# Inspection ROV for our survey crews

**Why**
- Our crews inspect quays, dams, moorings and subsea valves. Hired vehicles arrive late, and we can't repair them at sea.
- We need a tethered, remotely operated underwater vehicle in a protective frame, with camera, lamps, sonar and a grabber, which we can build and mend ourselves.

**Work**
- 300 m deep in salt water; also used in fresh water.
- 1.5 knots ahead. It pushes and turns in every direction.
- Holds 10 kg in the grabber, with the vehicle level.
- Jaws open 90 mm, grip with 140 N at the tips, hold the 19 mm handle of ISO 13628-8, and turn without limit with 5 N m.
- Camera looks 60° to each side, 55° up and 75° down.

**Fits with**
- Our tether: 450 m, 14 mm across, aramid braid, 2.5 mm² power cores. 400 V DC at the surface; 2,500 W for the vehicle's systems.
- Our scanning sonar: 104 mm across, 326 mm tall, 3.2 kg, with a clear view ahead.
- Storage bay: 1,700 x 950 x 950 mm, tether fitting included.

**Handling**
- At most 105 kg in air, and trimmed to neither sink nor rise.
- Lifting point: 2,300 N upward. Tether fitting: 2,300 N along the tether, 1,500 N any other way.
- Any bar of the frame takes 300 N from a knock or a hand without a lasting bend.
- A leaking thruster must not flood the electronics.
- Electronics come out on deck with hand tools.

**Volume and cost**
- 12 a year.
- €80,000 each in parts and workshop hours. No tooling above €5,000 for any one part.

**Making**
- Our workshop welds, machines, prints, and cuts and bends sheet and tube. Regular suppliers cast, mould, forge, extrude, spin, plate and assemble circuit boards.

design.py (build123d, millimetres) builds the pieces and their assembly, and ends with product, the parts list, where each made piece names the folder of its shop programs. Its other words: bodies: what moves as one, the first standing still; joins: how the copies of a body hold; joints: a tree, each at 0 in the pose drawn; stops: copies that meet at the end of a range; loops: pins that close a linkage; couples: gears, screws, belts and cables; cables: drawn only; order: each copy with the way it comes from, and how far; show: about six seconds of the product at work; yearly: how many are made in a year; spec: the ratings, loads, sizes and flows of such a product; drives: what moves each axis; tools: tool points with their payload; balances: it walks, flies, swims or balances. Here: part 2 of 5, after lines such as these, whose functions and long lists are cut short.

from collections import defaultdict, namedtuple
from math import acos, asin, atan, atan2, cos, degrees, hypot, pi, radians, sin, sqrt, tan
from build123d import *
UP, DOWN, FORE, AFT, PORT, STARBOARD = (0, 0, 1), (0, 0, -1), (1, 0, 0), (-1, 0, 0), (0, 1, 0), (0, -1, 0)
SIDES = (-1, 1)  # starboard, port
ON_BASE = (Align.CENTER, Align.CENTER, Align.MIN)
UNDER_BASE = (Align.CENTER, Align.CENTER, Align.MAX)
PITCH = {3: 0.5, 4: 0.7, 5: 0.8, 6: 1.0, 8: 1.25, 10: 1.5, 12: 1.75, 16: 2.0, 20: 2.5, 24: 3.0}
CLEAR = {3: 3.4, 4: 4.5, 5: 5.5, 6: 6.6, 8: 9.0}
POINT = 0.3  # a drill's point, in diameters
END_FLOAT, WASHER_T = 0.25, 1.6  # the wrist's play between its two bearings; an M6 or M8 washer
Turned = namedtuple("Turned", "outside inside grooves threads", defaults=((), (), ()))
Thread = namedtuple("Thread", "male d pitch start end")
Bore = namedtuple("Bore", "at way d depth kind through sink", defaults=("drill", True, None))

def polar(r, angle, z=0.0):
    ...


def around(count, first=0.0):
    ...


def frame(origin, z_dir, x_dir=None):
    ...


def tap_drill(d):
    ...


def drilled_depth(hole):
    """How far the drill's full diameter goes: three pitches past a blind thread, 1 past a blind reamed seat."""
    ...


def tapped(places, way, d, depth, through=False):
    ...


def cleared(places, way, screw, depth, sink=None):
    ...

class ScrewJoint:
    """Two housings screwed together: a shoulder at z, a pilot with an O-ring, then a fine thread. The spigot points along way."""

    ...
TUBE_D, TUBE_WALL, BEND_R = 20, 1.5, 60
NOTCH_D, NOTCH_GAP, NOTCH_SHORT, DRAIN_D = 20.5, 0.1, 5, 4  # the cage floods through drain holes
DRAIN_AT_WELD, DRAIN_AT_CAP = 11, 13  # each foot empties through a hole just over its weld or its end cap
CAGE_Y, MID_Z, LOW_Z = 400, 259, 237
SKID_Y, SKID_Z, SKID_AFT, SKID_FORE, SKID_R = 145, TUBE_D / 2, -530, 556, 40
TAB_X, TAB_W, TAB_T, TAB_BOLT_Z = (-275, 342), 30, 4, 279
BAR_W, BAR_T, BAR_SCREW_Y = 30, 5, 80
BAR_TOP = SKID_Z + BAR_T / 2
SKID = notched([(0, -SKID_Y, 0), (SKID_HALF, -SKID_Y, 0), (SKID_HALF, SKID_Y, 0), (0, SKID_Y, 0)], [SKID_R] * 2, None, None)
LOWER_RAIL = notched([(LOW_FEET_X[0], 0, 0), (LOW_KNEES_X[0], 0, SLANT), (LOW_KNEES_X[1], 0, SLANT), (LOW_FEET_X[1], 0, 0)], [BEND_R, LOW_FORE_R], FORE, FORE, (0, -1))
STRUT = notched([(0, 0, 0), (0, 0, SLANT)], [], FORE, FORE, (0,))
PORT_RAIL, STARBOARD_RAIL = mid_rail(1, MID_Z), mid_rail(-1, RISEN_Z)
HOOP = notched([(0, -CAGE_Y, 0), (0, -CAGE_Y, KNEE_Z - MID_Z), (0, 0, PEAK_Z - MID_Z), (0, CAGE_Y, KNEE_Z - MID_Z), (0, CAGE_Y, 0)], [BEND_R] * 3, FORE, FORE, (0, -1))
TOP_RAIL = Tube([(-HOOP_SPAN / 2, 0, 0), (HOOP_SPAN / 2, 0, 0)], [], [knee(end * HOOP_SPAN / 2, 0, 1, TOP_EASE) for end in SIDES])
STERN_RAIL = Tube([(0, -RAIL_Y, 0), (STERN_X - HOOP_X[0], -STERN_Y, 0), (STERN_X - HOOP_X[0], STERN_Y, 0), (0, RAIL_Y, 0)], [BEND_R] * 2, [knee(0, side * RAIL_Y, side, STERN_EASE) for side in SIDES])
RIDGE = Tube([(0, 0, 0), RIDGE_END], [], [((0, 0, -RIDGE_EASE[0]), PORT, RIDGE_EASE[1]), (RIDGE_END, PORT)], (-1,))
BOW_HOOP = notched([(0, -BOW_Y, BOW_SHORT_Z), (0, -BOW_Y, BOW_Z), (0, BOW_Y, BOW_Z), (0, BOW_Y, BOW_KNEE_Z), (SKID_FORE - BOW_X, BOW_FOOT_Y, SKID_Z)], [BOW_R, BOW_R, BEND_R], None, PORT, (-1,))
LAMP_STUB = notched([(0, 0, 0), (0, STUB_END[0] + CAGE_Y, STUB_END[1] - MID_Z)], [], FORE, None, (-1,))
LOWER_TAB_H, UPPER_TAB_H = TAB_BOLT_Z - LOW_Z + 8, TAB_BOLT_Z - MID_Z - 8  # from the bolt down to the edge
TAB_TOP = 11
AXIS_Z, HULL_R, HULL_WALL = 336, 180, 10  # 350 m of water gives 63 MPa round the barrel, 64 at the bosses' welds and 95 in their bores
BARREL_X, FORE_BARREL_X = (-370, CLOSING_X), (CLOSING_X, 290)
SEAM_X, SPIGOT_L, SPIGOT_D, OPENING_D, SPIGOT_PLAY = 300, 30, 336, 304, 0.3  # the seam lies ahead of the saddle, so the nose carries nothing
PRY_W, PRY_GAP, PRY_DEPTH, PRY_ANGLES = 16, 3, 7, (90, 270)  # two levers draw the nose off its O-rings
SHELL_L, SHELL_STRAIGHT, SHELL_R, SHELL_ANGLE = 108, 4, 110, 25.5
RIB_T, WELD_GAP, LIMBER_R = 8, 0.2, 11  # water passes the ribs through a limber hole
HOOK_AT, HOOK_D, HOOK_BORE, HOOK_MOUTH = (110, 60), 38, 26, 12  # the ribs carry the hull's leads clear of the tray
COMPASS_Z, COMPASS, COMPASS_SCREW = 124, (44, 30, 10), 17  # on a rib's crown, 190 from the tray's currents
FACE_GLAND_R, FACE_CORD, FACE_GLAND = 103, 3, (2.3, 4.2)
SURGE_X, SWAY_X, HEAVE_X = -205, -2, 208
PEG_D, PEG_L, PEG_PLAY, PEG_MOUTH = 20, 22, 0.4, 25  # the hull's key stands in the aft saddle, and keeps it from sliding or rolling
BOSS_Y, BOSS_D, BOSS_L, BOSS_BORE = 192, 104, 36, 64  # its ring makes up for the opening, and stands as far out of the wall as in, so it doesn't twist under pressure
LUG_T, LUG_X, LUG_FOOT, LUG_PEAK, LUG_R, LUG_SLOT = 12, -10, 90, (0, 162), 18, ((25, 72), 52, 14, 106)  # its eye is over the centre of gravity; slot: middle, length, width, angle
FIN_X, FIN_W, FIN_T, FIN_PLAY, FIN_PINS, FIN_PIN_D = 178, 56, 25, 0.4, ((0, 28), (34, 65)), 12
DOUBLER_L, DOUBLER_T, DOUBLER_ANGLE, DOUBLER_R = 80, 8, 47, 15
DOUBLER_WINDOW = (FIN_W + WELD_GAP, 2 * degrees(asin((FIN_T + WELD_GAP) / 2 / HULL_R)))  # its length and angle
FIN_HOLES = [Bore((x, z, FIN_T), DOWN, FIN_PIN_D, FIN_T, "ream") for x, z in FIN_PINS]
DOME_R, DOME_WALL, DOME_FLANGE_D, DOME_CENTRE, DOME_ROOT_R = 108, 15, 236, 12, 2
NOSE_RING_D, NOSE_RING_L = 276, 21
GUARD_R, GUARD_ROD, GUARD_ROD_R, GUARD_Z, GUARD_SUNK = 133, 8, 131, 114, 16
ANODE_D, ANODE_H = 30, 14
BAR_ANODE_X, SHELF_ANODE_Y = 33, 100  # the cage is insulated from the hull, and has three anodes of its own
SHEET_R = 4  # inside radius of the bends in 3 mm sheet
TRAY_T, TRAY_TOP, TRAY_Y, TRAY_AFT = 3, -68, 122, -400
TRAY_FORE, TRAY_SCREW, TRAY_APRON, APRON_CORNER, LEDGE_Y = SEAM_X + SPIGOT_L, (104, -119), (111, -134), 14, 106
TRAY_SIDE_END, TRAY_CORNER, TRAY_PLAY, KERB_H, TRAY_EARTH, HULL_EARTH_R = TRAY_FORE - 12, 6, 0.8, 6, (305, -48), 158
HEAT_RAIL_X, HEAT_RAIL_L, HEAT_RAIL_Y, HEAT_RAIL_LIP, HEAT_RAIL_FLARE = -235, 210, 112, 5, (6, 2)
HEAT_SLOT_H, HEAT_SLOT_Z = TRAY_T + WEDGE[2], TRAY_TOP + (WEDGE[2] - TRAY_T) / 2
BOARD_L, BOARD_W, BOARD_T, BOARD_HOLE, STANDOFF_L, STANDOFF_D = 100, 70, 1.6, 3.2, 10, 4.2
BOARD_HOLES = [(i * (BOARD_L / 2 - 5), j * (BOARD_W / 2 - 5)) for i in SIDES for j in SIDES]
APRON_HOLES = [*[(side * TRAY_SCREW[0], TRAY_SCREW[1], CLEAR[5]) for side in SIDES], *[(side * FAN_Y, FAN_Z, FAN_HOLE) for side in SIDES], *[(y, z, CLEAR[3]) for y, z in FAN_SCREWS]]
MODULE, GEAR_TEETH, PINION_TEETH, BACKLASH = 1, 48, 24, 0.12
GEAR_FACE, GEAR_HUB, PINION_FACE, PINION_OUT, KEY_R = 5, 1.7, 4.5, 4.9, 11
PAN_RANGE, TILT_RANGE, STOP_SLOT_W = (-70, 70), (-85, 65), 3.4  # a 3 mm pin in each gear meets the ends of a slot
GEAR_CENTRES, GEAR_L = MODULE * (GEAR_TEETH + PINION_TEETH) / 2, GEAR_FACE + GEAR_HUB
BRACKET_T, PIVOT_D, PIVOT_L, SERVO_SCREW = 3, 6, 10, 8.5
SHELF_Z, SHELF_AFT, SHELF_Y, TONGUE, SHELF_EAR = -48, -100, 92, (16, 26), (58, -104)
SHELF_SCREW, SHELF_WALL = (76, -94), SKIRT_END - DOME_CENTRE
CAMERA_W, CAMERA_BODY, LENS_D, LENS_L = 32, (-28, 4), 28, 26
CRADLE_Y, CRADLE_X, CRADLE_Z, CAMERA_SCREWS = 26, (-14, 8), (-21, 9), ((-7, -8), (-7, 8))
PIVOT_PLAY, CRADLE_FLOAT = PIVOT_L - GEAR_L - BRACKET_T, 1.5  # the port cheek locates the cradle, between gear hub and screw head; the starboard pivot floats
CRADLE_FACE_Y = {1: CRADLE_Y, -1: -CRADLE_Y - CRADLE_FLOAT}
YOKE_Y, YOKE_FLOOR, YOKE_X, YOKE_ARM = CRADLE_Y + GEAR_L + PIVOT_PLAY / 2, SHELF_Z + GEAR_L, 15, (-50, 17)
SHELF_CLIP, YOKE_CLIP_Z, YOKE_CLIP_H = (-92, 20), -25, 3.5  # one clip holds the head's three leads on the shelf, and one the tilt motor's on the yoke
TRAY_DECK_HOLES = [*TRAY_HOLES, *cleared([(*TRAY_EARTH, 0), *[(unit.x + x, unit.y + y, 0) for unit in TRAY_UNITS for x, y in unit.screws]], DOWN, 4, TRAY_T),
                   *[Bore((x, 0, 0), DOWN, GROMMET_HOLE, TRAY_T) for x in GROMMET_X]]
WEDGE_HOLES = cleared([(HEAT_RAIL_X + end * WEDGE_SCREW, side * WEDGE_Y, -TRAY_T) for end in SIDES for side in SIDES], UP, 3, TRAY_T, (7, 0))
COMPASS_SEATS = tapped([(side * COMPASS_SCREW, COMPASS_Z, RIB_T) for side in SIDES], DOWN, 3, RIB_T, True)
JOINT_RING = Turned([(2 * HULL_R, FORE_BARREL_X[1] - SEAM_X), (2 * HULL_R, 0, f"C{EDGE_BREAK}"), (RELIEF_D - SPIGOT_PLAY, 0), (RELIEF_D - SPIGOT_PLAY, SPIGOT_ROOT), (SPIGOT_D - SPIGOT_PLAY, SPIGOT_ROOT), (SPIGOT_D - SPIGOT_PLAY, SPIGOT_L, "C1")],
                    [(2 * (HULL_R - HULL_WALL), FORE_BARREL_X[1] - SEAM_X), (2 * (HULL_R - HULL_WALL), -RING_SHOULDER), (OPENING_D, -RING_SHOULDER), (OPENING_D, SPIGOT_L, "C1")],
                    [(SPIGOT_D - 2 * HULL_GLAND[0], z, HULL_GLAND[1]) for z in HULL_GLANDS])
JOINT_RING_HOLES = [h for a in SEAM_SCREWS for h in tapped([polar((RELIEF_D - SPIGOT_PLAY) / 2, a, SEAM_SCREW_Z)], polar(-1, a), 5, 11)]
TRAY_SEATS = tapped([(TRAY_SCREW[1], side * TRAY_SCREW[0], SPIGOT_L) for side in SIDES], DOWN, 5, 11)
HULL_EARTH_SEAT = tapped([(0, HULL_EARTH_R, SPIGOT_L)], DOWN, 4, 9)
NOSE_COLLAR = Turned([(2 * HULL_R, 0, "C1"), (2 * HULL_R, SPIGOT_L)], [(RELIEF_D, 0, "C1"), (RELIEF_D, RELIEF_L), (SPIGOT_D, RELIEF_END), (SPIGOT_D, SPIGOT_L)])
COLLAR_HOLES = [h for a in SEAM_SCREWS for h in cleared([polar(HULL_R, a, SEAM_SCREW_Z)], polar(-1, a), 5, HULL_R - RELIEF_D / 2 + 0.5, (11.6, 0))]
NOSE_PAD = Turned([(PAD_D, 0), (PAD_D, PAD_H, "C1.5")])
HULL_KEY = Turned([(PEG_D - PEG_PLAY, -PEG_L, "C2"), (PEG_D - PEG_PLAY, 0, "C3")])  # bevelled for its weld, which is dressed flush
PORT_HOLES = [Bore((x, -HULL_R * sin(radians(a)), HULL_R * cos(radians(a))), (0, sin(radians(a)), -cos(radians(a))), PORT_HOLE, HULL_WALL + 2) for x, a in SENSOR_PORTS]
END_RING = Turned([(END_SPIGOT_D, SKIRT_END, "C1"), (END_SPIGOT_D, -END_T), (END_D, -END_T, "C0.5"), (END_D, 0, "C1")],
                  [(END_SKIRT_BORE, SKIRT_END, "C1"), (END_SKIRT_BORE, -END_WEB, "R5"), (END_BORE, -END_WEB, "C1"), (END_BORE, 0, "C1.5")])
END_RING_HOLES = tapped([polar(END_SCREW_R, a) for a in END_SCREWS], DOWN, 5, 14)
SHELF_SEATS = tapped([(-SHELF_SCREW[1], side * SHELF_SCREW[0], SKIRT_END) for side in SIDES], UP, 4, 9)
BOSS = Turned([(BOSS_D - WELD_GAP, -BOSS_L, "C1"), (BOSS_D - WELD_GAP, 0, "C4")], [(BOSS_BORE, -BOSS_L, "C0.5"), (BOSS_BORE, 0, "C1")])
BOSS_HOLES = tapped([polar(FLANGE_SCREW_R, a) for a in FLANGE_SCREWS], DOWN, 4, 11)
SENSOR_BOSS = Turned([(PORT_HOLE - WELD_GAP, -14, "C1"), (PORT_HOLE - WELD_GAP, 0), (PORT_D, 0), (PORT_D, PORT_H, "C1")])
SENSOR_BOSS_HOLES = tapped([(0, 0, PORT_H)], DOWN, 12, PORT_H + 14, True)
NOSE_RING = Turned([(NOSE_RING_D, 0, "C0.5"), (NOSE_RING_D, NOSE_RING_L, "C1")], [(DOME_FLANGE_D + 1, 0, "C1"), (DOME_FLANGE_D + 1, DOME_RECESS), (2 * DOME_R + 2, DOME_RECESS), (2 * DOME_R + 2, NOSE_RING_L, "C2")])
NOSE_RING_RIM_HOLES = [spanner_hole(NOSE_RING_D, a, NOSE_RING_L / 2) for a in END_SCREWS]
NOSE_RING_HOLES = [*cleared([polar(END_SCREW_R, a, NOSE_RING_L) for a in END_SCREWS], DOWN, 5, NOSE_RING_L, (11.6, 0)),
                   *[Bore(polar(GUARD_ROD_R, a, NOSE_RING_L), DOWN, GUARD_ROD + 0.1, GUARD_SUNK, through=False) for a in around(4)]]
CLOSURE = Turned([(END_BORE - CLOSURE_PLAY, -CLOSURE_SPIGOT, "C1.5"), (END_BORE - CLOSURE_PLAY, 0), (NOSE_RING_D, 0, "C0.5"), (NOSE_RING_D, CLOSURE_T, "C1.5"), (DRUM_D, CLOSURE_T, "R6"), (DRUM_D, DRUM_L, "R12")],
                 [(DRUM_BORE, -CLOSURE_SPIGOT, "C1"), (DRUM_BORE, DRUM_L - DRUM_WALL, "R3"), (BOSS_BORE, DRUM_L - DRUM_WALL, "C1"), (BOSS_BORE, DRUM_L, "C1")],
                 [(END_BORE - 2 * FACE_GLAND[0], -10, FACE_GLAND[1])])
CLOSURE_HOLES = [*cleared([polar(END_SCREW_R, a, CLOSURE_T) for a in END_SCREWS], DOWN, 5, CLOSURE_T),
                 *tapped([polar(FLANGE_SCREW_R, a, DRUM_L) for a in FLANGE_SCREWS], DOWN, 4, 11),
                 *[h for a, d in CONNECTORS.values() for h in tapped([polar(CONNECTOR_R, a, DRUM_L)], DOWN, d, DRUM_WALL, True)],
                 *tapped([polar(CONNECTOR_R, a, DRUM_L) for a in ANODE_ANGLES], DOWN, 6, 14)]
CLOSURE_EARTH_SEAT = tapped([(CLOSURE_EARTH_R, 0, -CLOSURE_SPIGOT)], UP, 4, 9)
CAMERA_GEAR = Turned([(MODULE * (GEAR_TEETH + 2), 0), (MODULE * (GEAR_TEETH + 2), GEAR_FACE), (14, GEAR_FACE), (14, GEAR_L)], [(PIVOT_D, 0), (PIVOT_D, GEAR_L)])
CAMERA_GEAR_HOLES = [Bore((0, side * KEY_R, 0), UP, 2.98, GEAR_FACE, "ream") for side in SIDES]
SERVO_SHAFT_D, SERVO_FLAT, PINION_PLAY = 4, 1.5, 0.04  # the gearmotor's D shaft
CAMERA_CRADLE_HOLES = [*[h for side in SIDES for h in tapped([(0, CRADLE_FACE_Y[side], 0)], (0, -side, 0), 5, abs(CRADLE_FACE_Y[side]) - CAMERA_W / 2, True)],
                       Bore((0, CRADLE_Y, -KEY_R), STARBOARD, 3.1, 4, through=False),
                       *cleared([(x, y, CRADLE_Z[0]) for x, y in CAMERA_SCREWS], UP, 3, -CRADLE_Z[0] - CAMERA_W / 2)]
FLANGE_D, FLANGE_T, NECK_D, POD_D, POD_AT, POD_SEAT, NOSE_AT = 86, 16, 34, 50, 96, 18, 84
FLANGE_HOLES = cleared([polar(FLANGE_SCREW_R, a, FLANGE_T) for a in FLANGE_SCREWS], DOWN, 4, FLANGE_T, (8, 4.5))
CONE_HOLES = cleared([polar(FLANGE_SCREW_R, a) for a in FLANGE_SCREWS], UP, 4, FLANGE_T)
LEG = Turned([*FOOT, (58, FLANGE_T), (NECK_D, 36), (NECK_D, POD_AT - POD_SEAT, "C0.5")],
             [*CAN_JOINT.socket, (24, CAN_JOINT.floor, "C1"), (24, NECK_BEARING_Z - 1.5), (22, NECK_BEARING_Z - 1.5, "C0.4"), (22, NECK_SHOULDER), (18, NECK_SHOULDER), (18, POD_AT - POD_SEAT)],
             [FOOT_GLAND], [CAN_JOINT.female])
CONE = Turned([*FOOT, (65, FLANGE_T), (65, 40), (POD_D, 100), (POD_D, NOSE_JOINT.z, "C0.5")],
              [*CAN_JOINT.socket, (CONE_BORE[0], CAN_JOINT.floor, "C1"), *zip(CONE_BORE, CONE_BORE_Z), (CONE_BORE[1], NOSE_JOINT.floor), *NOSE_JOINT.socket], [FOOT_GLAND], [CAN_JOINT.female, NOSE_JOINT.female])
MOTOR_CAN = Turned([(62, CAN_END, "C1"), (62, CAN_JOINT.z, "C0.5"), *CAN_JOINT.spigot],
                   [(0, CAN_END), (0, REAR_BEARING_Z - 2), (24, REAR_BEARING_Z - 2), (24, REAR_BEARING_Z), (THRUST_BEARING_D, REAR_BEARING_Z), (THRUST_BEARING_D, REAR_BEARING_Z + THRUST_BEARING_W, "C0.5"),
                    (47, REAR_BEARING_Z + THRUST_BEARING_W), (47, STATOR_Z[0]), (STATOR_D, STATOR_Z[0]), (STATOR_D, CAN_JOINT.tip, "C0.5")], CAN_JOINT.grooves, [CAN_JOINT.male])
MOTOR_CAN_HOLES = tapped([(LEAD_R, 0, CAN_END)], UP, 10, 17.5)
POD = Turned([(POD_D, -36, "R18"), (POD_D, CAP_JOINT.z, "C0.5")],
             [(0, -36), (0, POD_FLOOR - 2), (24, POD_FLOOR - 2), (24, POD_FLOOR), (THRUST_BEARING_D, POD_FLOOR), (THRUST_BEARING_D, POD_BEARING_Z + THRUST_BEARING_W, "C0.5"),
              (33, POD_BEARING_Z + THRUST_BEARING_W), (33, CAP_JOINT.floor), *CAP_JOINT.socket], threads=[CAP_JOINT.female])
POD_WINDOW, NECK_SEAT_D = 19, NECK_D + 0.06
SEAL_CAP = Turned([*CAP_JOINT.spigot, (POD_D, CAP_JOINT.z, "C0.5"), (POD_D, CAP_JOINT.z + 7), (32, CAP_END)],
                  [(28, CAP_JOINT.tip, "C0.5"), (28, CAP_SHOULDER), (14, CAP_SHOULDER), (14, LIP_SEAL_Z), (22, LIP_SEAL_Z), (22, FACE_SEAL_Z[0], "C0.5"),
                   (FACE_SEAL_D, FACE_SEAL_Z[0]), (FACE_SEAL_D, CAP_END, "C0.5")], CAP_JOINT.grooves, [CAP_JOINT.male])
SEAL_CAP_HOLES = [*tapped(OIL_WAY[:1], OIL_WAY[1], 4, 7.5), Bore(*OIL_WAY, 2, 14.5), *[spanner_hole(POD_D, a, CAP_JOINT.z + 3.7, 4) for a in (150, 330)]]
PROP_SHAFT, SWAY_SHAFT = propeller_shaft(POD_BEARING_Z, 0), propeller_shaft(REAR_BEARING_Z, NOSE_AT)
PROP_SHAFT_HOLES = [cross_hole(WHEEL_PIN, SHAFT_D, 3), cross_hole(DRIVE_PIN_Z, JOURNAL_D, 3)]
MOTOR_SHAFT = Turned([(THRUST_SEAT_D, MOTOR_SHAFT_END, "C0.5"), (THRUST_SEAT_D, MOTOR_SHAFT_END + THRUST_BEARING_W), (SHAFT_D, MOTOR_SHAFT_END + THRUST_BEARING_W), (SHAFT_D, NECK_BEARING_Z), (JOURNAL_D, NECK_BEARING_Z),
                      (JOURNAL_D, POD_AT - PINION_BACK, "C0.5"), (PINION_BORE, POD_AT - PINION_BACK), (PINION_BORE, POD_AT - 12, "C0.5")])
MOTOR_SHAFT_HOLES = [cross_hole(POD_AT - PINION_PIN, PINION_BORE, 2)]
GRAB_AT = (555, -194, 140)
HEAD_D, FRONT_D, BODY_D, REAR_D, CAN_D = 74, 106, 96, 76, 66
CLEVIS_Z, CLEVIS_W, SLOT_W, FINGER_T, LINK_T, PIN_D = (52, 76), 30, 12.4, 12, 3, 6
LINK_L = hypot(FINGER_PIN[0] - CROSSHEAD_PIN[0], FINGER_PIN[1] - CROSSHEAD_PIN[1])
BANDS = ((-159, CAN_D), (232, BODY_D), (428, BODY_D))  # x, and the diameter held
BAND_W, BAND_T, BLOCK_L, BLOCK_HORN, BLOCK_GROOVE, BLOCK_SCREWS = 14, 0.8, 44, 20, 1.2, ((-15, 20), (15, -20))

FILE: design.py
LINK_HOLES = [Bore((x, 0, LINK_T), DOWN, PIN_D, LINK_T, "ream") for x in (0, LINK_L)]
LINK_GRIP, PIVOT_GRIP, CLIP_T = FINGER_T + 2 * LINK_T + 0.4, CLEVIS_W + 0.2, 0.7


def clevis_pin(grip):
    """A headed pin with the groove for a DIN 6799 clip of size 5."""
    return Turned([(9, -2, "C0.3"), (9, 0), (PIN_D - 0.05, 0), (PIN_D - 0.05, grip + 2.5, "C0.4")], grooves=[(5, grip, CLIP_T + 0.05)])


LINK_PIN, PIVOT_PIN = clevis_pin(LINK_GRIP), clevis_pin(PIVOT_GRIP)

# ======================================================================== keel

SADDLE_X, SADDLE_T, KEEL_Y, WING_Y, WING_Z = (-325, 278), 30, 118, 262, (240, 288)
SADDLE_NECK, SADDLE_WINDOW = ((140, 172), (166, 200)), (150, 70, 85)
PANEL_T, PANEL_Z, PANEL_FOOT, PANEL_HEAD, PANEL_SCREW_Z = 10, (16, 170), (-512, 526), (-508, 494), 150
KEEL_RAIL_D, KEEL_RAIL_WALL, KEEL_RAIL_X, KEEL_RAIL_Z, KEEL_BOLTS_X = 22, 3, (-482, 486), 62, (-450, -235, 125, 350, 470)
RAIL_HOLES_X = (*SADDLE_X, *KEEL_BOLTS_X)
STAY_ENDS, STAY_W, STAY_T = ((-440, 88), (-412, 156)), 20, 3
STAY_L = hypot(STAY_ENDS[1][0] - STAY_ENDS[0][0], STAY_ENDS[1][1] - STAY_ENDS[0][1])
STRAP_W, STRAP_T, STRAP_ANGLE, STRAP_FLAT, STRAP_BEND, STRAP_END_Y, STRAP_BOLT_Y = 24, 5, 15, 4, 5, 214, 199
# The bolts close on spacers, and squeeze the two ribs of a solid rubber liner, which depth doesn't crush. They pull 500 N on a lug,
# half of what bends it, and 250 N at 350 m, where the hull has shrunk by 0.3
LINER_T, LINER_BACK, LINER_RIB_W, LINER_RIB_X, LINER_SQUEEZE = 4, 1.5, 2, 7, 0.7
STRAP_R, SPACER_D, SPACER_WALL = HULL_R + LINER_T - LINER_SQUEEZE, 12, 1.5
STRAP_KNEE = ((STRAP_R + STRAP_T + STRAP_BEND) * cos(radians(STRAP_ANGLE)) + STRAP_FLAT * sin(radians(STRAP_ANGLE)),
              (STRAP_R + STRAP_T + STRAP_BEND) * sin(radians(STRAP_ANGLE)) - STRAP_FLAT * cos(radians(STRAP_ANGLE)))  # centre of the lug's bend
STRAP_HOLES = cleared([(0, side * STRAP_BOLT_Y, STRAP_KNEE[1] - STRAP_BEND) for side in SIDES], DOWN, 8, STRAP_T)
LUG_TOP = AXIS_Z + STRAP_KNEE[1] - STRAP_BEND
SPACER_L = LUG_TOP - STRAP_T - WING_Z[1] - WASHER_T
NUT_WINDOW, NUT_WINDOW_TOP = (30, 23), 260  # for a strap bolt's lock nut
BLOCK_BACK = -GRAB_AT[1] - KEEL_Y - PANEL_T
TRIM_AT, TRIM_D, TRIM_T = (238, 262), 70, 12  # each saddle wing takes lead discs
TRIM = {-1: (1, 40), 1: (8, 120)}  # discs on the aft saddle, and their screw: they offset the grabber
CLIP_SEATS, CLIP_W, CLIP_SHEET, CLIP_REACH = (14, 50), 12, 0.8, 6  # screws for the leads' clips, along the underside of each wing


def clip_seat(side, along):
    """A clip's place on a saddle: z out of the wing's underside, x outboard along it."""
    root = Vector(0, side * SADDLE_NECK[1][0], SADDLE_NECK[1][1])
    way = (Vector(0, side * WING_Y, WING_Z[0]) - root).normalized()
    return Plane(root + way * along, x_dir=way, z_dir=(0, side * way.Z, -side * way.Y))


PEG_SEAT = Bore((0, 0, AXIS_Z - HULL_R + 1), DOWN, PEG_D, AXIS_Z - HULL_R + 1 - SADDLE_WINDOW[2] - SADDLE_WINDOW[1] / 2, sink=(PEG_MOUTH, 0))
SADDLE_HOLES = [PEG_SEAT, *tapped([(0, side * BAR_SCREW_Y, BAR_TOP) for side in SIDES], UP, 6, 18),
                *cleared([(0, side * STRAP_BOLT_Y, WING_Z[1]) for side in SIDES], DOWN, 8, WING_Z[1] - NUT_WINDOW_TOP),
                *[h for side in SIDES for h in tapped([(0, side * KEEL_Y, z) for z in (KEEL_RAIL_Z, PANEL_SCREW_Z)], (0, -side, 0), 6, 21)],
                *tapped([(-SADDLE_T / 2, side * TRIM_AT[0], TRIM_AT[1]) for side in SIDES], FORE, 8, SADDLE_T, True),
                *[Bore(tuple(at.origin), tuple(-at.z_dir), 5, 11.5, "tap", False) for at in (clip_seat(side, along) for side in SIDES for along in CLIP_SEATS)]]
PANEL_HOLES = cleared([(x, z, PANEL_T) for x, z in (*[(x, KEEL_RAIL_Z) for x in RAIL_HOLES_X], *[(x, PANEL_SCREW_Z) for x in SADDLE_X], *STAY_ENDS,
                                                    *[(x + dx, GRAB_AT[2] + dz) for x, _ in BANDS for dx, dz in BLOCK_SCREWS])], DOWN, 6, PANEL_T)
KEEL_RAIL_HOLES = [*cleared([(x, KEEL_RAIL_D / 2, 0) for x in RAIL_HOLES_X], STARBOARD, 6, KEEL_RAIL_D),
                   *[Bore((x - end * DRAIN_AT_CAP, 0, -KEEL_RAIL_D / 2), UP, DRAIN_D, KEEL_RAIL_WALL + 1) for end, x in zip(SIDES, KEEL_RAIL_X)]]  # drains
BLOCK_HOLES = tapped([(x, BLOCK_BACK, z) for x, z in BLOCK_SCREWS], STARBOARD, 6, 15)

# ======================================================================== lamps, sonar, tether

LAMP_DIP, LAMP_D, LAMP_FLAT, LAMP_PAD, BEZEL_D, LAMP_L, WINDOW_D, WINDOW_T = 22, 62, 29, (32, 64), 84, 112, 66, 12
LAMP_JOINT, LAMP_SCREW_Z, LAMP_GLAND_R, BULB_Z = ScrewJoint(78, 1, 74, sealed=False), 48, 29.5, 56.5
PORT_LAMP_Z, PORT_LAMP_SPLAY, STARBOARD_LAMP_Y = 333, 12, -235
CLAMP_L, CLAMP_W, CLAMP_H, CLAMP_STEM, CLAMP_GAP, CLAMP_SCREW = 50, 24, 15, (20, 25), 1, 18
TAPE_W, TAPE_T = 28, 1  # wound on the tube under each clamp, it parts the lamp from the cage
LAMP_BODY = Turned([(LAMP_D, 0, "R14"), (LAMP_D, LAMP_PAD[1]), (80, LAMP_JOINT.z - 3), (80, LAMP_JOINT.z), *LAMP_JOINT.spigot], [(16, 0), (16, 24), (14, 24), (14, BULB_Z - 8), (20, BULB_Z - 8), (20, BULB_Z), (52, BULB_Z), (52, LAMP_JOINT.tip, "C0.5")],
                   LAMP_JOINT.grooves, [LAMP_JOINT.male, Thread(False, 16, PITCH[16], 0, 24)])
LAMP_BODY_HOLES = tapped([(-LAMP_FLAT, 0, LAMP_SCREW_Z)], FORE, 6, 11)
BEZEL = Turned([(BEZEL_D, LAMP_JOINT.z, "C1.5"), (BEZEL_D, LAMP_L, "C2.5")],
               [*LAMP_JOINT.socket, (WINDOW_D + 0.4, LAMP_JOINT.floor), (WINDOW_D + 0.4, LAMP_JOINT.tip + WINDOW_T), (56, LAMP_JOINT.tip + WINDOW_T), (56, LAMP_L, "C2")], threads=[LAMP_JOINT.female])
CLAMP_BASE_HOLES = [*tapped([(side * CLAMP_SCREW, 0, CLAMP_GAP / 2) for side in SIDES], UP, 5, CLAMP_H - CLAMP_GAP / 2, True), *cleared([(0, 0, CLAMP_GAP / 2)], UP, 6, CLAMP_STEM[1], (11, 17))]
CLAMP_CAP_HOLES = cleared([(side * CLAMP_SCREW, 0, -CLAMP_GAP / 2) for side in SIDES], DOWN, 5, CLAMP_H - CLAMP_GAP / 2)
SONAR_AT, SONAR_D, SONAR_TOP, SONAR_HEAD, SONAR_SCREW_R, SONAR_SHELF_D, SONAR_SHELF_W, SONAR_SHELF_T = (392, 250), 104, 530, (68, 590), 36, 88, 64, 8
ISOLATOR_D, ISOLATOR_T = 7, 1.5  # a shouldered washer in each end of a hole parts the sonar and its screws from the cage
SONAR_HOLES = [Bore(polar(SONAR_SCREW_R, a), UP, ISOLATOR_D, SONAR_SHELF_T) for a in around(4, 45)]
SONAR_SHELF_HOLES = [*SONAR_HOLES, *tapped([(0, SHELF_ANODE_Y, 0)], UP, 6, SONAR_SHELF_T, True)]
BAR_HOLES = tapped([(BAR_ANODE_X, 0, BAR_T)], DOWN, 6, BAR_T, True)

# The tether block: x and z from the foot of its fin; the tether rises forward through TETHER_AT.
TETHER_D, TETHER_RISE, TETHER_AT, BLOCK_W = 14, 57, (2, 100), 65
NOTCH_FLOOR, NOTCH_W, SOCKET_D, SOCKET_L, SOCKET_SHANK, SLEEVE_L = 15, 50, 42, 112, 46, 136
SOCKET_THREAD, SOCKET_PITCH, SOCKET_BORE = 36, 2, 16
POTTING_D, POTTING_L = 28, 60  # the tether's aramid braid is splayed and potted in a cone, which a pull wedges tighter
FERRULE_D, FERRULE_Z, SLEEVE_NECK = 27, (96, 128), 24  # on the sleeve
FIN_HEAD, FIN_EDGES, FIN_GAP, FIN_SLOT_R = 2, (24, 60), 0.5, 8  # the fin's end, along the tether, and its two edges, aside of it
BLOCK_FORE = [(-34, 14), (30, 14), (30, 46), (100, 54), (98, 100), (82, 141)]
BLOCK_AFT = [(20, 179), (-76, 179), (-76, 165), (-70, 160), (-84, 114), (-68, 74), (-44, 57)]
ROPE_HOLES = [(-30, 156, 11), (-54, 110, 16), (74, 116, 14)]
BLOCK_SLOT, BLOCK_SLOT_DEPTH = ((76, 76), 34, 8), 12
POTTING = [(POTTING_D, -SOCKET_SHANK), (SOCKET_BORE, POTTING_L - SOCKET_SHANK)]
TETHER_SOCKET = Turned([(SOCKET_THREAD, -SOCKET_SHANK, "C1.5"), (SOCKET_THREAD, 0), (SOCKET_D, 0, "C1"), (SOCKET_D, 60), (32, SOCKET_L - 16), (26, SOCKET_L - 16), (26, SOCKET_L, "C1")], [*POTTING, (SOCKET_BORE, SOCKET_L)],
                       [(SOCKET_THREAD - 3, -4, 4)], [Thread(True, SOCKET_THREAD, SOCKET_PITCH, -SOCKET_SHANK, -4)])


def on_tether(along, aside=0.0):
    c, s = cos(radians(TETHER_RISE)), sin(radians(TETHER_RISE))
    return (TETHER_AT[0] + along * c + aside * s, TETHER_AT[1] + along * s - aside * c)


SOCKET_SEAT, TETHER_WAY = (on_tether(NOTCH_FLOOR)[0], 0, on_tether(NOTCH_FLOOR)[1]), (cos(radians(TETHER_RISE)), 0, sin(radians(TETHER_RISE)))
TETHER_BLOCK_HOLES = [*[Bore((x, BLOCK_W / 2, z), STARBOARD, d, BLOCK_W) for x, z, d in ROPE_HOLES], *[Bore((x, BLOCK_W / 2, z), STARBOARD, FIN_PIN_D, BLOCK_W, "ream") for x, z in FIN_PINS]]
TETHER_BORE = Bore(SOCKET_SEAT, tuple(-v for v in TETHER_WAY), SOCKET_BORE, 108)
SOCKET_TAPPED, SOCKET_DEPTH = SOCKET_SHANK + 4, SOCKET_SHANK + 8
FIN_SLOT_END = FIN_HEAD + FIN_GAP + FIN_SLOT_R
FIN_WASHER_T = 2.5
FIN_PIN_L = BLOCK_W + 2 * FIN_WASHER_T  # the nut closes on the pin's shoulder, so it doesn't crush the block


# ======================================================================== shared features


def half_section(piece):
    """The half section of a turned piece, with its chamfers, radii and grooves."""
    corners = [*piece.outside, *reversed(piece.inside or [(0, piece.outside[0][1]), (0, piece.outside[-1][1])])]
    with BuildSketch(Plane.XZ) as sketch:
        Polygon(*[(d / 2, z) for d, z, *_ in corners], align=None)
        for d, z, edge in (corner for corner in corners if len(corner) == 3):
            (chamfer if edge[0] == "C" else fillet)(sketch.vertices().sort_by_distance((d / 2, z, 0))[0], float(edge[1:]))
        for floor, z, width in piece.grooves:
            with Locations((floor / 2, z)):
                Rectangle(10, width, align=Align.MIN, mode=Mode.SUBTRACT)
    return sketch.sketch


def drill(holes):
    """Cuts holes in the open part. A blind one ends in the drill's point."""
    cutters = []
    for hole in holes:
        r, deep = hole.d / 2, drilled_depth(hole)
        core = {"tap": tap_drill(hole.d) / 2 if hole.kind == "tap" else 0, "ream": r - 0.1, "drill": r}[hole.kind]
        mouth = [(r, 0)]
        if hole.sink:
            wide, low = hole.sink[0] / 2, hole.sink[1]
            mouth = [(wide, 0), (wide, low), (r, low)] if low else [(wide, 0), (r, wide - r)]
        foot = [(0, deep)] if hole.through else [(core, hole.depth), (core, deep), (0, deep + 2 * POINT * core)]
        corners = list(dict.fromkeys([(0, 0), *mouth, (r, hole.depth), *foot]))
        cutters.append(frame(hole.at, hole.way) * Solid.revolve(Face(Wire.make_polygon([(x, 0, z) for x, z in corners])), 360, Axis.Z))
    add(cutters, mode=Mode.SUBTRACT)


def turned(piece, *holes):
    """A turned piece with its holes."""
    with BuildPart() as part:
        revolve(half_section(piece), Axis.Z)
        for group in holes:
            drill(group)
    return part.part


def ring_sketch(outer, inner, z=0.0):
    with BuildSketch(Plane.XY.offset(z)) as sketch:
        Circle(outer / 2)
        Circle(inner / 2, mode=Mode.SUBTRACT)
    return sketch.sketch


def ring(outer, inner, z0, z1):
    with BuildPart() as part:
        extrude(ring_sketch(outer, inner, z0), z1 - z0)
    return part.part


def face_gland(radius, gland, z):
    """Cuts an O-ring's groove in the open part's face at z."""
    extrude(ring_sketch(2 * radius + gland[1], 2 * radius - gland[1], z), -gland[0], mode=Mode.SUBTRACT)


def mirrored(half):
    """An outline that is symmetric about its second axis, from the corners of its right half."""
    return [*half, *[(-a, b) for a, b in reversed(half) if a]]


def tube_corners(tube):
    """The centre line's corners; a notched end stops short of the other tube's axis."""
    corners = [Vector(c) for c in tube.corners]
    for host, end, near in zip(tube.hosts, (0, -1), (1, -2)):
        if host:
            corners[end] += (corners[near] - corners[end]).normalized() * NOTCH_SHORT
    return corners


def tube_holes(tube):
    """The notches, a drain hole across each foot, and one through the longest straight."""
    holes = []
    for host, near in zip(tube.hosts, (1, -2)):
        if host:
            at, way = Vector(host[0]), Vector(host[1]).normalized()
            away = way.cross((at - Vector(tube.corners[near])).cross(way)).normalized()
            holes.append(Bore(tuple(at + away * ((NOTCH_D - TUBE_D) / 2 - NOTCH_GAP - sum(host[2:])) - way * TUBE_D), tuple(way), NOTCH_D, 2 * TUBE_D))
    for end in tube.feet:
        at, host = Vector(tube.corners[end]), tube.hosts[end]
        up = (Vector(tube.corners[-2 if end else 1]) - at).normalized()
        across = up.cross(Vector(host[1] if host else FORE))
        at += up * (DRAIN_AT_WELD / across.length if host else DRAIN_AT_CAP)
        holes.append(Bore(tuple(at - across.normalized() * TUBE_D / 2), tuple(across.normalized()), DRAIN_D, TUBE_D))
    a, b = max(zip(map(Vector, tube.corners), map(Vector, tube.corners[1:])), key=lambda ends: round((ends[1] - ends[0]).length))
    along = (b - a).normalized()
    across = along.cross(Vector(FORE if abs(along.X) < 0.5 else PORT)).normalized()
    return [*holes, Bore(tuple(a + (b - a) * 0.3 - across * TUBE_D / 2), tuple(across), DRAIN_D, TUBE_D)]


def cage_tube(tube):
    corners = tube_corners(tube)
    with BuildPart() as part:
        with BuildLine():
            FilletPolyline(*corners, radius=tube.radii) if tube.radii else Line(*corners)
        with BuildSketch(Plane(corners[0], z_dir=corners[1] - corners[0])):
            Circle(TUBE_D / 2)
            Circle(TUBE_D / 2 - TUBE_WALL, mode=Mode.SUBTRACT)
        sweep()
        drill(tube_holes(tube))
    return part.part


def flank(teeth, stretch=1.0, backlash=BACKLASH, steps=4):
    """An involute flank from root to tip: height over the pitch circle, and half the tooth's angle. stretch: 1 / cos of a bevel's cone."""
    pitch_r, pressure = MODULE * teeth * stretch / 2, radians(20)
    base, involute = pitch_r * cos(pressure), lambda a: tan(a) - a
    half = lambda r: (pi * MODULE / 2 - backlash) / (2 * pitch_r) + involute(pressure) - involute(acos(min(base / r, 1)))
    low = max(base - pitch_r, -MODULE)
    heights = [-1.25 * MODULE, *[low + (MODULE - low) * k / steps for k in range(steps + 1)]]
    return [(h, degrees(half(pitch_r + h)) * stretch) for h in heights]


def gear_outline(teeth):
    side = [(MODULE * teeth / 2 + h, a) for h, a in flank(teeth)]
    rising, falling = [polar(r, -a) for r, a in side], [polar(r, a) for r, a in reversed(side)]
    with BuildLine() as tooth:
        Line(*rising[:2])
        ThreePointArc(*rising[1::2])
        RadiusArc(rising[-1], falling[0], -side[-1][0])
        ThreePointArc(*falling[:-1:2])
        Line(*falling[-2:])
        RadiusArc(falling[-1], polar(side[0][0], 360 / teeth - side[0][1]), -side[0][0])
    return Face(Wire([edge.rotate(Axis.Z, a) for a in around(teeth) for edge in tooth.edges()]))


# ======================================================================== cage and keel


def make_skid_half():
    return cage_tube(SKID)


def make_lower_rail():
    return cage_tube(LOWER_RAIL)


def make_strut():
    return cage_tube(STRUT)


def make_port_rail():
    return cage_tube(PORT_RAIL)


def make_starboard_rail():
    return cage_tube(STARBOARD_RAIL)


def make_hoop():
    return cage_tube(HOOP)


def make_top_rail():
    return cage_tube(TOP_RAIL)


def make_stern_rail():
    return cage_tube(STERN_RAIL)


def make_ridge_tube():
    return cage_tube(RIDGE)


def make_bow_hoop():
    return cage_tube(BOW_HOOP)


def make_lamp_stub():
    return cage_tube(LAMP_STUB)


def cage_tab(below):
    with BuildPart() as part:
        with BuildSketch() as sketch:
            with Locations((0, -below)):
                Rectangle(TAB_W, below + TAB_TOP, align=(Align.CENTER, Align.MIN))
            fillet(sketch.vertices().group_by(Axis.Y)[-1], 8)
            Circle(CLEAR[6] / 2, mode=Mode.SUBTRACT)
        extrude(amount=TAB_T)
    return part.part


def make_lower_tab():
    return cage_tab(LOWER_TAB_H)


def make_upper_tab():
    return cage_tab(UPPER_TAB_H - 0.1)


def make_cross_bar():
    with BuildPart() as part:
        with BuildSketch():
            Rectangle(BAR_W, 2 * SKID_Y - TUBE_D)
            SlotCenterPoint((BAR_ANODE_X / 2, 0), (BAR_ANODE_X, 0), ANODE_D - 2)
            with Locations(*[(0, side * BAR_SCREW_Y) for side in SIDES]):
                Circle(CLEAR[6] / 2, mode=Mode.SUBTRACT)
        extrude(amount=BAR_T)
        drill(BAR_HOLES)
    return part.part


def make_sonar_shelf():
    reach = CAGE_Y - TUBE_D / 2 - SONAR_AT[1]
    with BuildPart() as part:
        with BuildSketch():
            Circle(SONAR_SHELF_D / 2)
            Rectangle(SONAR_SHELF_W, reach, align=(Align.CENTER, Align.MIN))
            Circle(SONAR_SHELF_D / 4, mode=Mode.SUBTRACT)
        extrude(amount=SONAR_SHELF_T)
        drill(SONAR_SHELF_HOLES)
    return part.part


def saddle_sketch():
    half = [(KEEL_Y, BAR_TOP), (KEEL_Y, PANEL_Z[1] + 2), *SADDLE_NECK, (WING_Y, WING_Z[0]), (WING_Y, WING_Z[1])]
    with BuildSketch(Plane.YZ) as sketch:
        Polygon(*mirrored(half), align=None)
        fillet([v for v in sketch.vertices() if abs(abs(v.X) - WING_Y) < 1 or abs(v.Y - SADDLE_NECK[1][1]) < 1], 10)
        with Locations((0, AXIS_Z)):
            Circle(HULL_R, mode=Mode.SUBTRACT)
        with Locations(*[(side * (KEEL_Y + 3), PANEL_Z[1] - 3) for side in SIDES]):
            Circle(6.5, mode=Mode.SUBTRACT)  # lets the keel panel's corner in
        with Locations((0, SADDLE_WINDOW[2])):
            RectangleRounded(*SADDLE_WINDOW[:2], 20, mode=Mode.SUBTRACT)
        with Locations(*[(side * STRAP_BOLT_Y, NUT_WINDOW_TOP - NUT_WINDOW[1] / 2) for side in SIDES]):
            RectangleRounded(*NUT_WINDOW, 6.5, mode=Mode.SUBTRACT)
    return sketch.sketch


def make_saddle():
    with BuildPart() as part:
        extrude(saddle_sketch(), SADDLE_T / 2, both=True)
        drill(SADDLE_HOLES)
    return part.part


def panel_sketch():
    with BuildSketch() as sketch:
        Polygon(*[(x, PANEL_Z[0]) for x in PANEL_FOOT], *[(x, PANEL_Z[1]) for x in reversed(PANEL_HEAD)], align=None)
        fillet(sketch.vertices(), 8)
    return sketch.sketch


def make_keel_panel():
    with BuildPart() as part:
        extrude(panel_sketch(), PANEL_T)
        drill(PANEL_HOLES)
    return part.part


def make_keel_rail():
    with BuildPart() as part:
        with BuildSketch(Plane.YZ.offset(KEEL_RAIL_X[0])):
            Circle(KEEL_RAIL_D / 2)
            Circle(KEEL_RAIL_D / 2 - KEEL_RAIL_WALL, mode=Mode.SUBTRACT)
        extrude(amount=KEEL_RAIL_X[1] - KEEL_RAIL_X[0])
        drill(KEEL_RAIL_HOLES)
    return part.part


def eye_bar(length, width, thickness):
    with BuildPart() as part:
        with BuildSketch():
            with Locations((length / 2, 0)):
                SlotCenterToCenter(length, width)
        extrude(amount=thickness)
    return part.part


def make_keel_stay():
    with BuildPart() as part:
        add(eye_bar(STAY_L, STAY_W, STAY_T))
        drill(cleared([(x, 0, 0) for x in (0, STAY_L)], UP, 6, STAY_T))
    return part.part


def make_hull_strap():
    out, (y, z) = Vector(polar(1, STRAP_ANGLE)), STRAP_KNEE
    with BuildPart() as part:
        with BuildSketch(Plane.YZ):
            with BuildLine():
                for r, bend in ((STRAP_R, STRAP_BEND + STRAP_T), (STRAP_R + STRAP_T, STRAP_BEND)):
                    RadiusArc((0, r), out * r, r)
                    Line(out * r, Vector(y, z) - out * bend)
                    RadiusArc(Vector(y, z) - out * bend, (y, z - bend), -bend)
                    Line((y, z - bend), (STRAP_END_Y, z - bend))
                Line((STRAP_END_Y, z - STRAP_BEND), (STRAP_END_Y, z - STRAP_BEND - STRAP_T))
                mirror(about=Plane.YZ)
            make_face()
        extrude(amount=STRAP_W / 2, both=True)
        drill(STRAP_HOLES)
    return part.part


def make_strap_spacer():
    return ring(SPACER_D, SPACER_D - 2 * SPACER_WALL, 0, SPACER_L)


def block_sketch(d):
    with BuildSketch(Plane.YZ) as sketch:
        with Locations((BLOCK_HORN, 0)):
            Rectangle(BLOCK_BACK - BLOCK_HORN, d, align=(Align.MIN, Align.CENTER))
        fillet(sketch.vertices().group_by(Axis.X)[-1], 6)
        Circle(d / 2, mode=Mode.SUBTRACT)
    return sketch.sketch


def bed_block(d):
    with BuildPart() as part:
        extrude(block_sketch(d), BLOCK_L / 2, both=True)
        with Locations((0, BLOCK_BACK, 0)):
            Box(BAND_W + 1, 2 * BLOCK_GROOVE, d, mode=Mode.SUBTRACT)
        drill(BLOCK_HOLES)
    return part.part


def make_grabber_bed():
    return bed_block(BODY_D)


def make_junction_bed():
    return bed_block(CAN_D)


# ======================================================================== hull


def course(ends, bosses):
    """A length of the barrel, with its openings for thruster bosses."""
    with BuildPart() as part:
        extrude(Plane.YZ * ring_sketch(2 * HULL_R, 2 * (HULL_R - HULL_WALL), ends[0]), ends[1] - ends[0])
        with BuildSketch(Plane.XZ):
            with Locations(*[(x, 0) for x in bosses]):
                Circle(BOSS_D / 2)
        extrude(amount=HULL_R, both=True, mode=Mode.SUBTRACT)
    return part.part


def make_barrel():
    with BuildPart() as part:
        add(course(BARREL_X, (SURGE_X, SWAY_X)))
        drill(PORT_HOLES)
    return part.part


def make_fore_barrel():
    return course(FORE_BARREL_X, (HEAVE_X,))


def make_hull_key():
    return turned(HULL_KEY)

def make_rib():  # the tray slides on its two ledges
    with BuildPart() as part:
        with BuildSketch() as sketch:
            Circle(HULL_R - HULL_WALL - WELD_GAP)
            with BuildSketch(mode=Mode.SUBTRACT):
                Circle(OPENING_D / 2)
                with Locations(*[(side * (LEDGE_Y + 25), TRAY_TOP + KERB_H) for side in SIDES]):
                    Rectangle(50, 80, align=(Align.CENTER, Align.MAX), mode=Mode.SUBTRACT)
                with Locations((0, TRAY_TOP - TRAY_T)):
                    Rectangle(2 * (TRAY_Y + TRAY_PLAY), TRAY_T + KERB_H, align=(Align.CENTER, Align.MIN))
                with Locations((0, COMPASS_Z - COMPASS[1] / 2)):
                    RectangleRounded(COMPASS[0] + 6, 60, 5, align=(Align.CENTER, Align.MIN), mode=Mode.SUBTRACT)
            for side in SIDES:
                with Locations((side * HOOK_AT[0], HOOK_AT[1])):
                    Circle(HOOK_D / 2)
                    with Locations((side * HOOK_D / 2, 0)):
                        Rectangle(HOOK_D, HOOK_D / 2)
                    Circle(HOOK_BORE / 2, mode=Mode.SUBTRACT)
                    Rectangle(HOOK_MOUTH, HOOK_D / 2 + 1, align=(Align.CENTER, Align.MIN), mode=Mode.SUBTRACT)
            with Locations((0, HULL_WALL - HULL_R)):
                Circle(LIMBER_R, mode=Mode.SUBTRACT)
        extrude(amount=RIB_T)
        drill(COMPASS_SEATS)
    return part.part


def make_heat_rail():
    half, high, (run, rise) = HEAT_RAIL_L / 2, HEAT_SLOT_H / 2, HEAT_RAIL_FLARE
    with BuildPart() as part:
        with BuildSketch(Plane.YZ):
            with Locations((HEAT_RAIL_Y, HEAT_SLOT_Z)):
                Rectangle(HULL_R - HEAT_RAIL_Y, HEAT_SLOT_H + 2 * HEAT_RAIL_LIP, align=(Align.MIN, Align.CENTER))
            Circle(HULL_R - HULL_WALL - WELD_GAP / 2, mode=Mode.INTERSECT)
        extrude(amount=half, both=True)
        with BuildSketch(Plane.XZ.offset(-HEAT_RAIL_Y)):
            with Locations((0, HEAT_SLOT_Z)):
                Polygon(*mirrored([(half - run, -high), (half, -high - rise), (half, high + rise), (half - run, high)]), align=None)
        extrude(amount=HEAT_RAIL_Y - TRAY_Y - TRAY_PLAY, mode=Mode.SUBTRACT)
    return part.part


def make_joint_ring():
    return turned(JOINT_RING, JOINT_RING_HOLES, TRAY_SEATS, HULL_EARTH_SEAT)


def make_nose_collar():
    with BuildPart() as part:
        revolve(half_section(NOSE_COLLAR), Axis.Z)
        with BuildSketch():
            with Locations(*[polar(HULL_R + PRY_W / 2 - PRY_DEPTH, a) for a in PRY_ANGLES]):
                Circle(PRY_W / 2)
        extrude(amount=PRY_GAP, mode=Mode.SUBTRACT)
        drill(COLLAR_HOLES)
    return part.part


def make_nose_pad():
    return turned(NOSE_PAD)


def shell_line(inset):
    """Radius and z of the shell's wall, inset from its outside: at the rim, at both ends of the arc, and at the mouth."""
    a, r = radians(SHELL_ANGLE), SHELL_R - inset
    bend = (HULL_R - SHELL_R + r * cos(a), SHELL_STRAIGHT + r * sin(a))
    return [(HULL_R - inset, 0), (HULL_R - inset, SHELL_STRAIGHT), bend, (bend[0] - (SHELL_L - bend[1]) * tan(a), SHELL_L)]


def make_end_shell():
    with BuildPart() as part:
        with BuildSketch(Plane.XZ):
            with BuildLine():
                for inset in (0, HULL_WALL):
                    rim, start, end, mouth = shell_line(inset)
                    Line(rim, start)
                    RadiusArc(start, end, inset - SHELL_R)
                    Line(end, mouth)
                for k in (0, -1):
                    Line(shell_line(0)[k], shell_line(HULL_WALL)[k])
            make_face()
        revolve(axis=Axis.Z)
    return part.part


def make_end_ring():
    with BuildPart() as part:
        revolve(half_section(END_RING), Axis.Z)
        face_gland(FACE_GLAND_R, FACE_GLAND, 0)
        drill(END_RING_HOLES + SHELF_SEATS)
    return part.part


def make_thruster_boss():
    return turned(BOSS, BOSS_HOLES)


def make_sensor_boss():
    return turned(SENSOR_BOSS, SENSOR_BOSS_HOLES)


def make_lifting_lug():
    with BuildPart() as part:
        with BuildSketch() as sketch:
            Polygon((0, 0), (LUG_FOOT, 0), (LUG_FOOT, 10), LUG_PEAK, align=None)
            fillet(sketch.vertices().sort_by(Axis.Y)[-1], LUG_R)
            with Locations(LUG_SLOT[0]):
                SlotOverall(*LUG_SLOT[1:], mode=Mode.SUBTRACT)
        extrude(amount=LUG_T)
    return part.part


def fin_sketch():
    """Its sides rise from the foot until they meet the two edges that run along the tether."""
    heads = [on_tether(FIN_HEAD, aside) for aside in FIN_EDGES]
    knees = [(side * FIN_W / 2, z + (side * FIN_W / 2 - x) * tan(radians(TETHER_RISE))) for side, (x, z) in zip(SIDES, heads)]
    with BuildSketch() as sketch:
        Polygon((-FIN_W / 2, 0), (FIN_W / 2, 0), knees[1], heads[1], heads[0], knees[0], align=None)
        for corner in (*heads, *knees):
            fillet(sketch.vertices().sort_by_distance((*corner, 0))[0], 14)
    return sketch.sketch


def doubler_section(length, angle):
    """A section of the tether's pad, half of that angle round from the top."""
    with BuildSketch(Plane.XZ.rotated((-angle / 2, 0, 0))) as sketch:
        with Locations((0, HULL_R)):
            Rectangle(length, DOUBLER_T, align=(Align.CENTER, Align.MIN))
    return sketch.sketch


def make_tether_pad():
    with BuildPart() as part:
        revolve(doubler_section(DOUBLER_L, DOUBLER_ANGLE), Axis.X, DOUBLER_ANGLE)
        fillet(part.edges().group_by(SortBy.LENGTH)[0], DOUBLER_R)
        revolve(doubler_section(*DOUBLER_WINDOW), Axis.X, DOUBLER_WINDOW[1], mode=Mode.SUBTRACT)
    return part.part


def make_tether_fin():
    with BuildPart() as part:
        extrude(fin_sketch(), FIN_T)
        drill(FIN_HOLES)
    return part.part


def make_dome():
    with BuildPart() as part:
        with BuildSketch(Plane.XZ) as sketch:
            with Locations((0, DOME_CENTRE)):
                Circle(DOME_R)
            Rectangle(DOME_FLANGE_D / 2, DOME_WALL, align=Align.MIN)
            with Locations((0, DOME_CENTRE)):
                Circle(DOME_R - DOME_WALL, mode=Mode.SUBTRACT)
            Rectangle(DOME_R - DOME_WALL, DOME_CENTRE, align=Align.MIN, mode=Mode.SUBTRACT)
            Rectangle(DOME_FLANGE_D, DOME_FLANGE_D, align=Align.MIN, mode=Mode.INTERSECT)
            fillet(sketch.vertices().sort_by_distance((DOME_R, DOME_WALL, 0))[0], DOME_ROOT_R)
        revolve(axis=Axis.Z)
    return part.part


def make_nose_ring():
    return turned(NOSE_RING, NOSE_RING_HOLES, NOSE_RING_RIM_HOLES)


def make_guard_ring():
    with BuildPart() as part:
        Torus(GUARD_R, GUARD_ROD / 2)
    return part.part


GUARD_ROD_L = GUARD_Z - GUARD_ROD / 2 - NOSE_RING_L + GUARD_SUNK


def make_guard_rod():
    with BuildPart() as part:
        Cylinder(GUARD_ROD / 2, GUARD_ROD_L, align=ON_BASE)
    return part.part


def make_rear_closure():
    return turned(CLOSURE, CLOSURE_HOLES, CLOSURE_EARTH_SEAT)


# ======================================================================== tray and camera head


def angle_sketch(plane, corners, t):
    """The section of a bent sheet; corners run along its middle."""
    with BuildSketch(plane) as sketch:
        with BuildLine():
            FilletPolyline(*corners, radius=SHEET_R + t / 2)
        trace(line_width=t)
    return sketch.sketch


def make_tray():
    t = TRAY_T
    with BuildPart() as part:
        with BuildSketch() as deck:
            with Locations((TRAY_AFT, 0)):
                Rectangle(TRAY_SIDE_END - TRAY_AFT, 2 * TRAY_Y, align=(Align.MIN, Align.CENTER))
            chamfer(deck.vertices().group_by(Axis.X)[0], TRAY_CORNER)
        extrude(amount=-t)
        extrude(angle_sketch(Plane.XZ, [(TRAY_SIDE_END, -t / 2), (TRAY_FORE + t / 2, -t / 2), (TRAY_FORE + t / 2, TRAY_APRON[1] - TRAY_TOP)], t), TRAY_APRON[0], both=True)
        chamfer(part.edges().filter_by(Axis.X).group_by(Axis.Z)[0], APRON_CORNER)
        drill([*TRAY_DECK_HOLES, *WEDGE_HOLES, *[Bore((TRAY_FORE, y, z - TRAY_TOP), FORE, d, t) for y, z, d in APRON_HOLES]])
    return part.part


def bare_board():
    with BuildPart() as part:
        with BuildSketch():
            Rectangle(BOARD_L, BOARD_W)
            with Locations(*BOARD_HOLES):
                Circle(BOARD_HOLE / 2, mode=Mode.SUBTRACT)
        extrude(amount=BOARD_T)
    return part.part


def make_driver_board():
    return bare_board()


def make_control_board():
    return bare_board()


def servo_holes(x):
    """Places and diameters for a gearmotor's boss and screws."""
    return [(x, 0, 7.2), *[(x, side * SERVO_SCREW, CLEAR[3]) for side in SIDES]]


SHELF_HOLES = [(0, 0, 5.1), (*SHELF_CLIP, CLEAR[5]), *servo_holes(-GEAR_CENTRES)]
SHELF_EDGE = SHELF_WALL - 2 * BRACKET_T - SHEET_R  # where the plate ends between its tongue and its ears


def stop_slot(middle, travel):
    """The slot for a stop pin that lies at that angle when its axis is at zero."""
    play = degrees((STOP_SLOT_W - 3) / 2 / KEY_R)
    with BuildSketch() as sketch:
        with BuildLine(mode=Mode.PRIVATE) as line:
            CenterArc((0, 0), KEY_R, middle - travel[1] + play, travel[1] - travel[0] - 2 * play)
        SlotArc(line.wire(), STOP_SLOT_W)
    return sketch.sketch


def shelf_sketch():
    with BuildSketch() as sketch:
        with Locations((SHELF_AFT, 0)):
            Rectangle(SHELF_EDGE - SHELF_AFT, 2 * SHELF_Y, align=(Align.MIN, Align.CENTER))
        Polygon((SHELF_EDGE, -TONGUE[1]), (0, -TONGUE[0]), (0, TONGUE[0]), (SHELF_EDGE, TONGUE[1]), align=None)
        Circle(TONGUE[0])
        add(stop_slot(270, PAN_RANGE), mode=Mode.SUBTRACT)
    return sketch.sketch


def make_camera_shelf():
    t = BRACKET_T
    with BuildPart() as part:
        add(shelf_sketch())
        extrude(amount=-t)
        ear = [(SHELF_EDGE, -t / 2), (SHELF_WALL - t / 2, -t / 2), (SHELF_WALL - t / 2, SHELF_EAR[1] - SHELF_Z)]
        for side in SIDES:
            extrude(angle_sketch(Plane.XZ.offset(side * (SHELF_Y + SHELF_EAR[0]) / 2), ear, t), (SHELF_Y - SHELF_EAR[0]) / 2, both=True)
        drill([*[Bore((x, y, 0), DOWN, d, t) for x, y, d in SHELF_HOLES],
               *cleared([(SHELF_WALL, side * SHELF_SCREW[0], SHELF_SCREW[1] - SHELF_Z) for side in SIDES], AFT, 4, t)])
    return part.part


YOKE_HOLES = [Bore((0, 0, YOKE_FLOOR), UP, PIVOT_D, BRACKET_T, "ream"), *[Bore((0, side * (YOKE_Y + BRACKET_T), 0), (0, -side, 0), PIVOT_D, BRACKET_T, "ream") for side in SIDES],
              Bore((0, KEY_R, YOKE_FLOOR), UP, 3.1, BRACKET_T)]


def make_camera_yoke():
    t, y = BRACKET_T, YOKE_Y + BRACKET_T / 2
    with BuildPart() as part:
        extrude(angle_sketch(Plane.YZ, [(-y, YOKE_ARM[1]), (-y, YOKE_FLOOR + t / 2), (y, YOKE_FLOOR + t / 2), (y, YOKE_ARM[1])], t), YOKE_X, both=True)
        with Locations((YOKE_ARM[0], y, 0)):
            Box(-YOKE_ARM[0], t, 2 * YOKE_ARM[1], align=(Align.MIN, Align.CENTER, Align.CENTER))
        extrude(Plane.XZ.offset(-YOKE_Y) * stop_slot(90, TILT_RANGE), t, dir=PORT, mode=Mode.SUBTRACT)
        drill([*YOKE_HOLES, *[Bore((x, YOKE_Y, z), PORT, d, t) for x, z, d in servo_holes(-GEAR_CENTRES)]])
    return part.part


def camera_cradle_sketch():
    with BuildSketch(Plane.YZ.offset(CRADLE_X[0])) as sketch:
        with Locations((CRADLE_FACE_Y[-1], CRADLE_Z[0])):
            Rectangle(2 * CRADLE_Y + CRADLE_FLOAT, CRADLE_Z[1] - CRADLE_Z[0], align=Align.MIN)
        fillet(sketch.vertices(), 2)
        Rectangle(CAMERA_W + 0.4, CAMERA_W, mode=Mode.SUBTRACT)
        with Locations(*[(side * (CAMERA_W / 2 - 1.5), -CAMERA_W / 2 + 1.7) for side in SIDES]):
            Circle(3.2, mode=Mode.SUBTRACT)  # lets the camera's corners in
    return sketch.sketch


def make_camera_cradle():
    with BuildPart() as part:
        extrude(camera_cradle_sketch(), CRADLE_X[1] - CRADLE_X[0])
        drill(CAMERA_CRADLE_HOLES)
    return part.part


def make_camera_gear():
    with BuildPart() as part:
        revolve(half_section(CAMERA_GEAR), Axis.Z)
        extrude(gear_outline(GEAR_TEETH), GEAR_L, mode=Mode.INTERSECT)
        split(bisect_by=Plane.YZ.offset(-YOKE_X), keep=Keep.TOP)  # the teeth that never mesh are cut away, out of the camera's view
        drill(CAMERA_GEAR_HOLES)
    return part.part


def d_sketch(d, flat):
    with BuildSketch() as sketch:
        Circle(d / 2)
        with Locations((flat, 0)):
            Rectangle(d, d, align=(Align.MIN, Align.CENTER), mode=Mode.SUBTRACT)
    return sketch.sketch


def make_camera_pinion():
    with BuildPart() as part:
        extrude(gear_outline(PINION_TEETH), PINION_FACE)
        extrude(d_sketch(SERVO_SHAFT_D + PINION_PLAY, SERVO_FLAT + PINION_PLAY / 2), PINION_FACE, mode=Mode.SUBTRACT)
    return part.part


# ======================================================================== thrusters


def make_thruster_leg():
    return turned(LEG, FLANGE_HOLES)


def make_thruster_cone():
    return turned(CONE, CONE_HOLES)


def make_motor_can():
    return turned(MOTOR_CAN, MOTOR_CAN_HOLES)


def make_thruster_pod():
    with BuildPart() as part:
        revolve(half_section(POD), Axis.Z)
        with Locations(frame((-POD_SEAT, 0, 0), AFT)):
            Cylinder(NECK_SEAT_D / 2, POD_D / 2, align=ON_BASE, mode=Mode.SUBTRACT)
            Cylinder(POD_WINDOW / 2, POD_SEAT / 2, align=UNDER_BASE, mode=Mode.SUBTRACT)
    return part.part


def make_seal_cap():
    return turned(SEAL_CAP, SEAL_CAP_HOLES)


def make_motor_shaft():
    return turned(MOTOR_SHAFT, MOTOR_SHAFT_HOLES)


def make_propeller_shaft():
    return turned(PROP_SHAFT, PROP_SHAFT_HOLES)
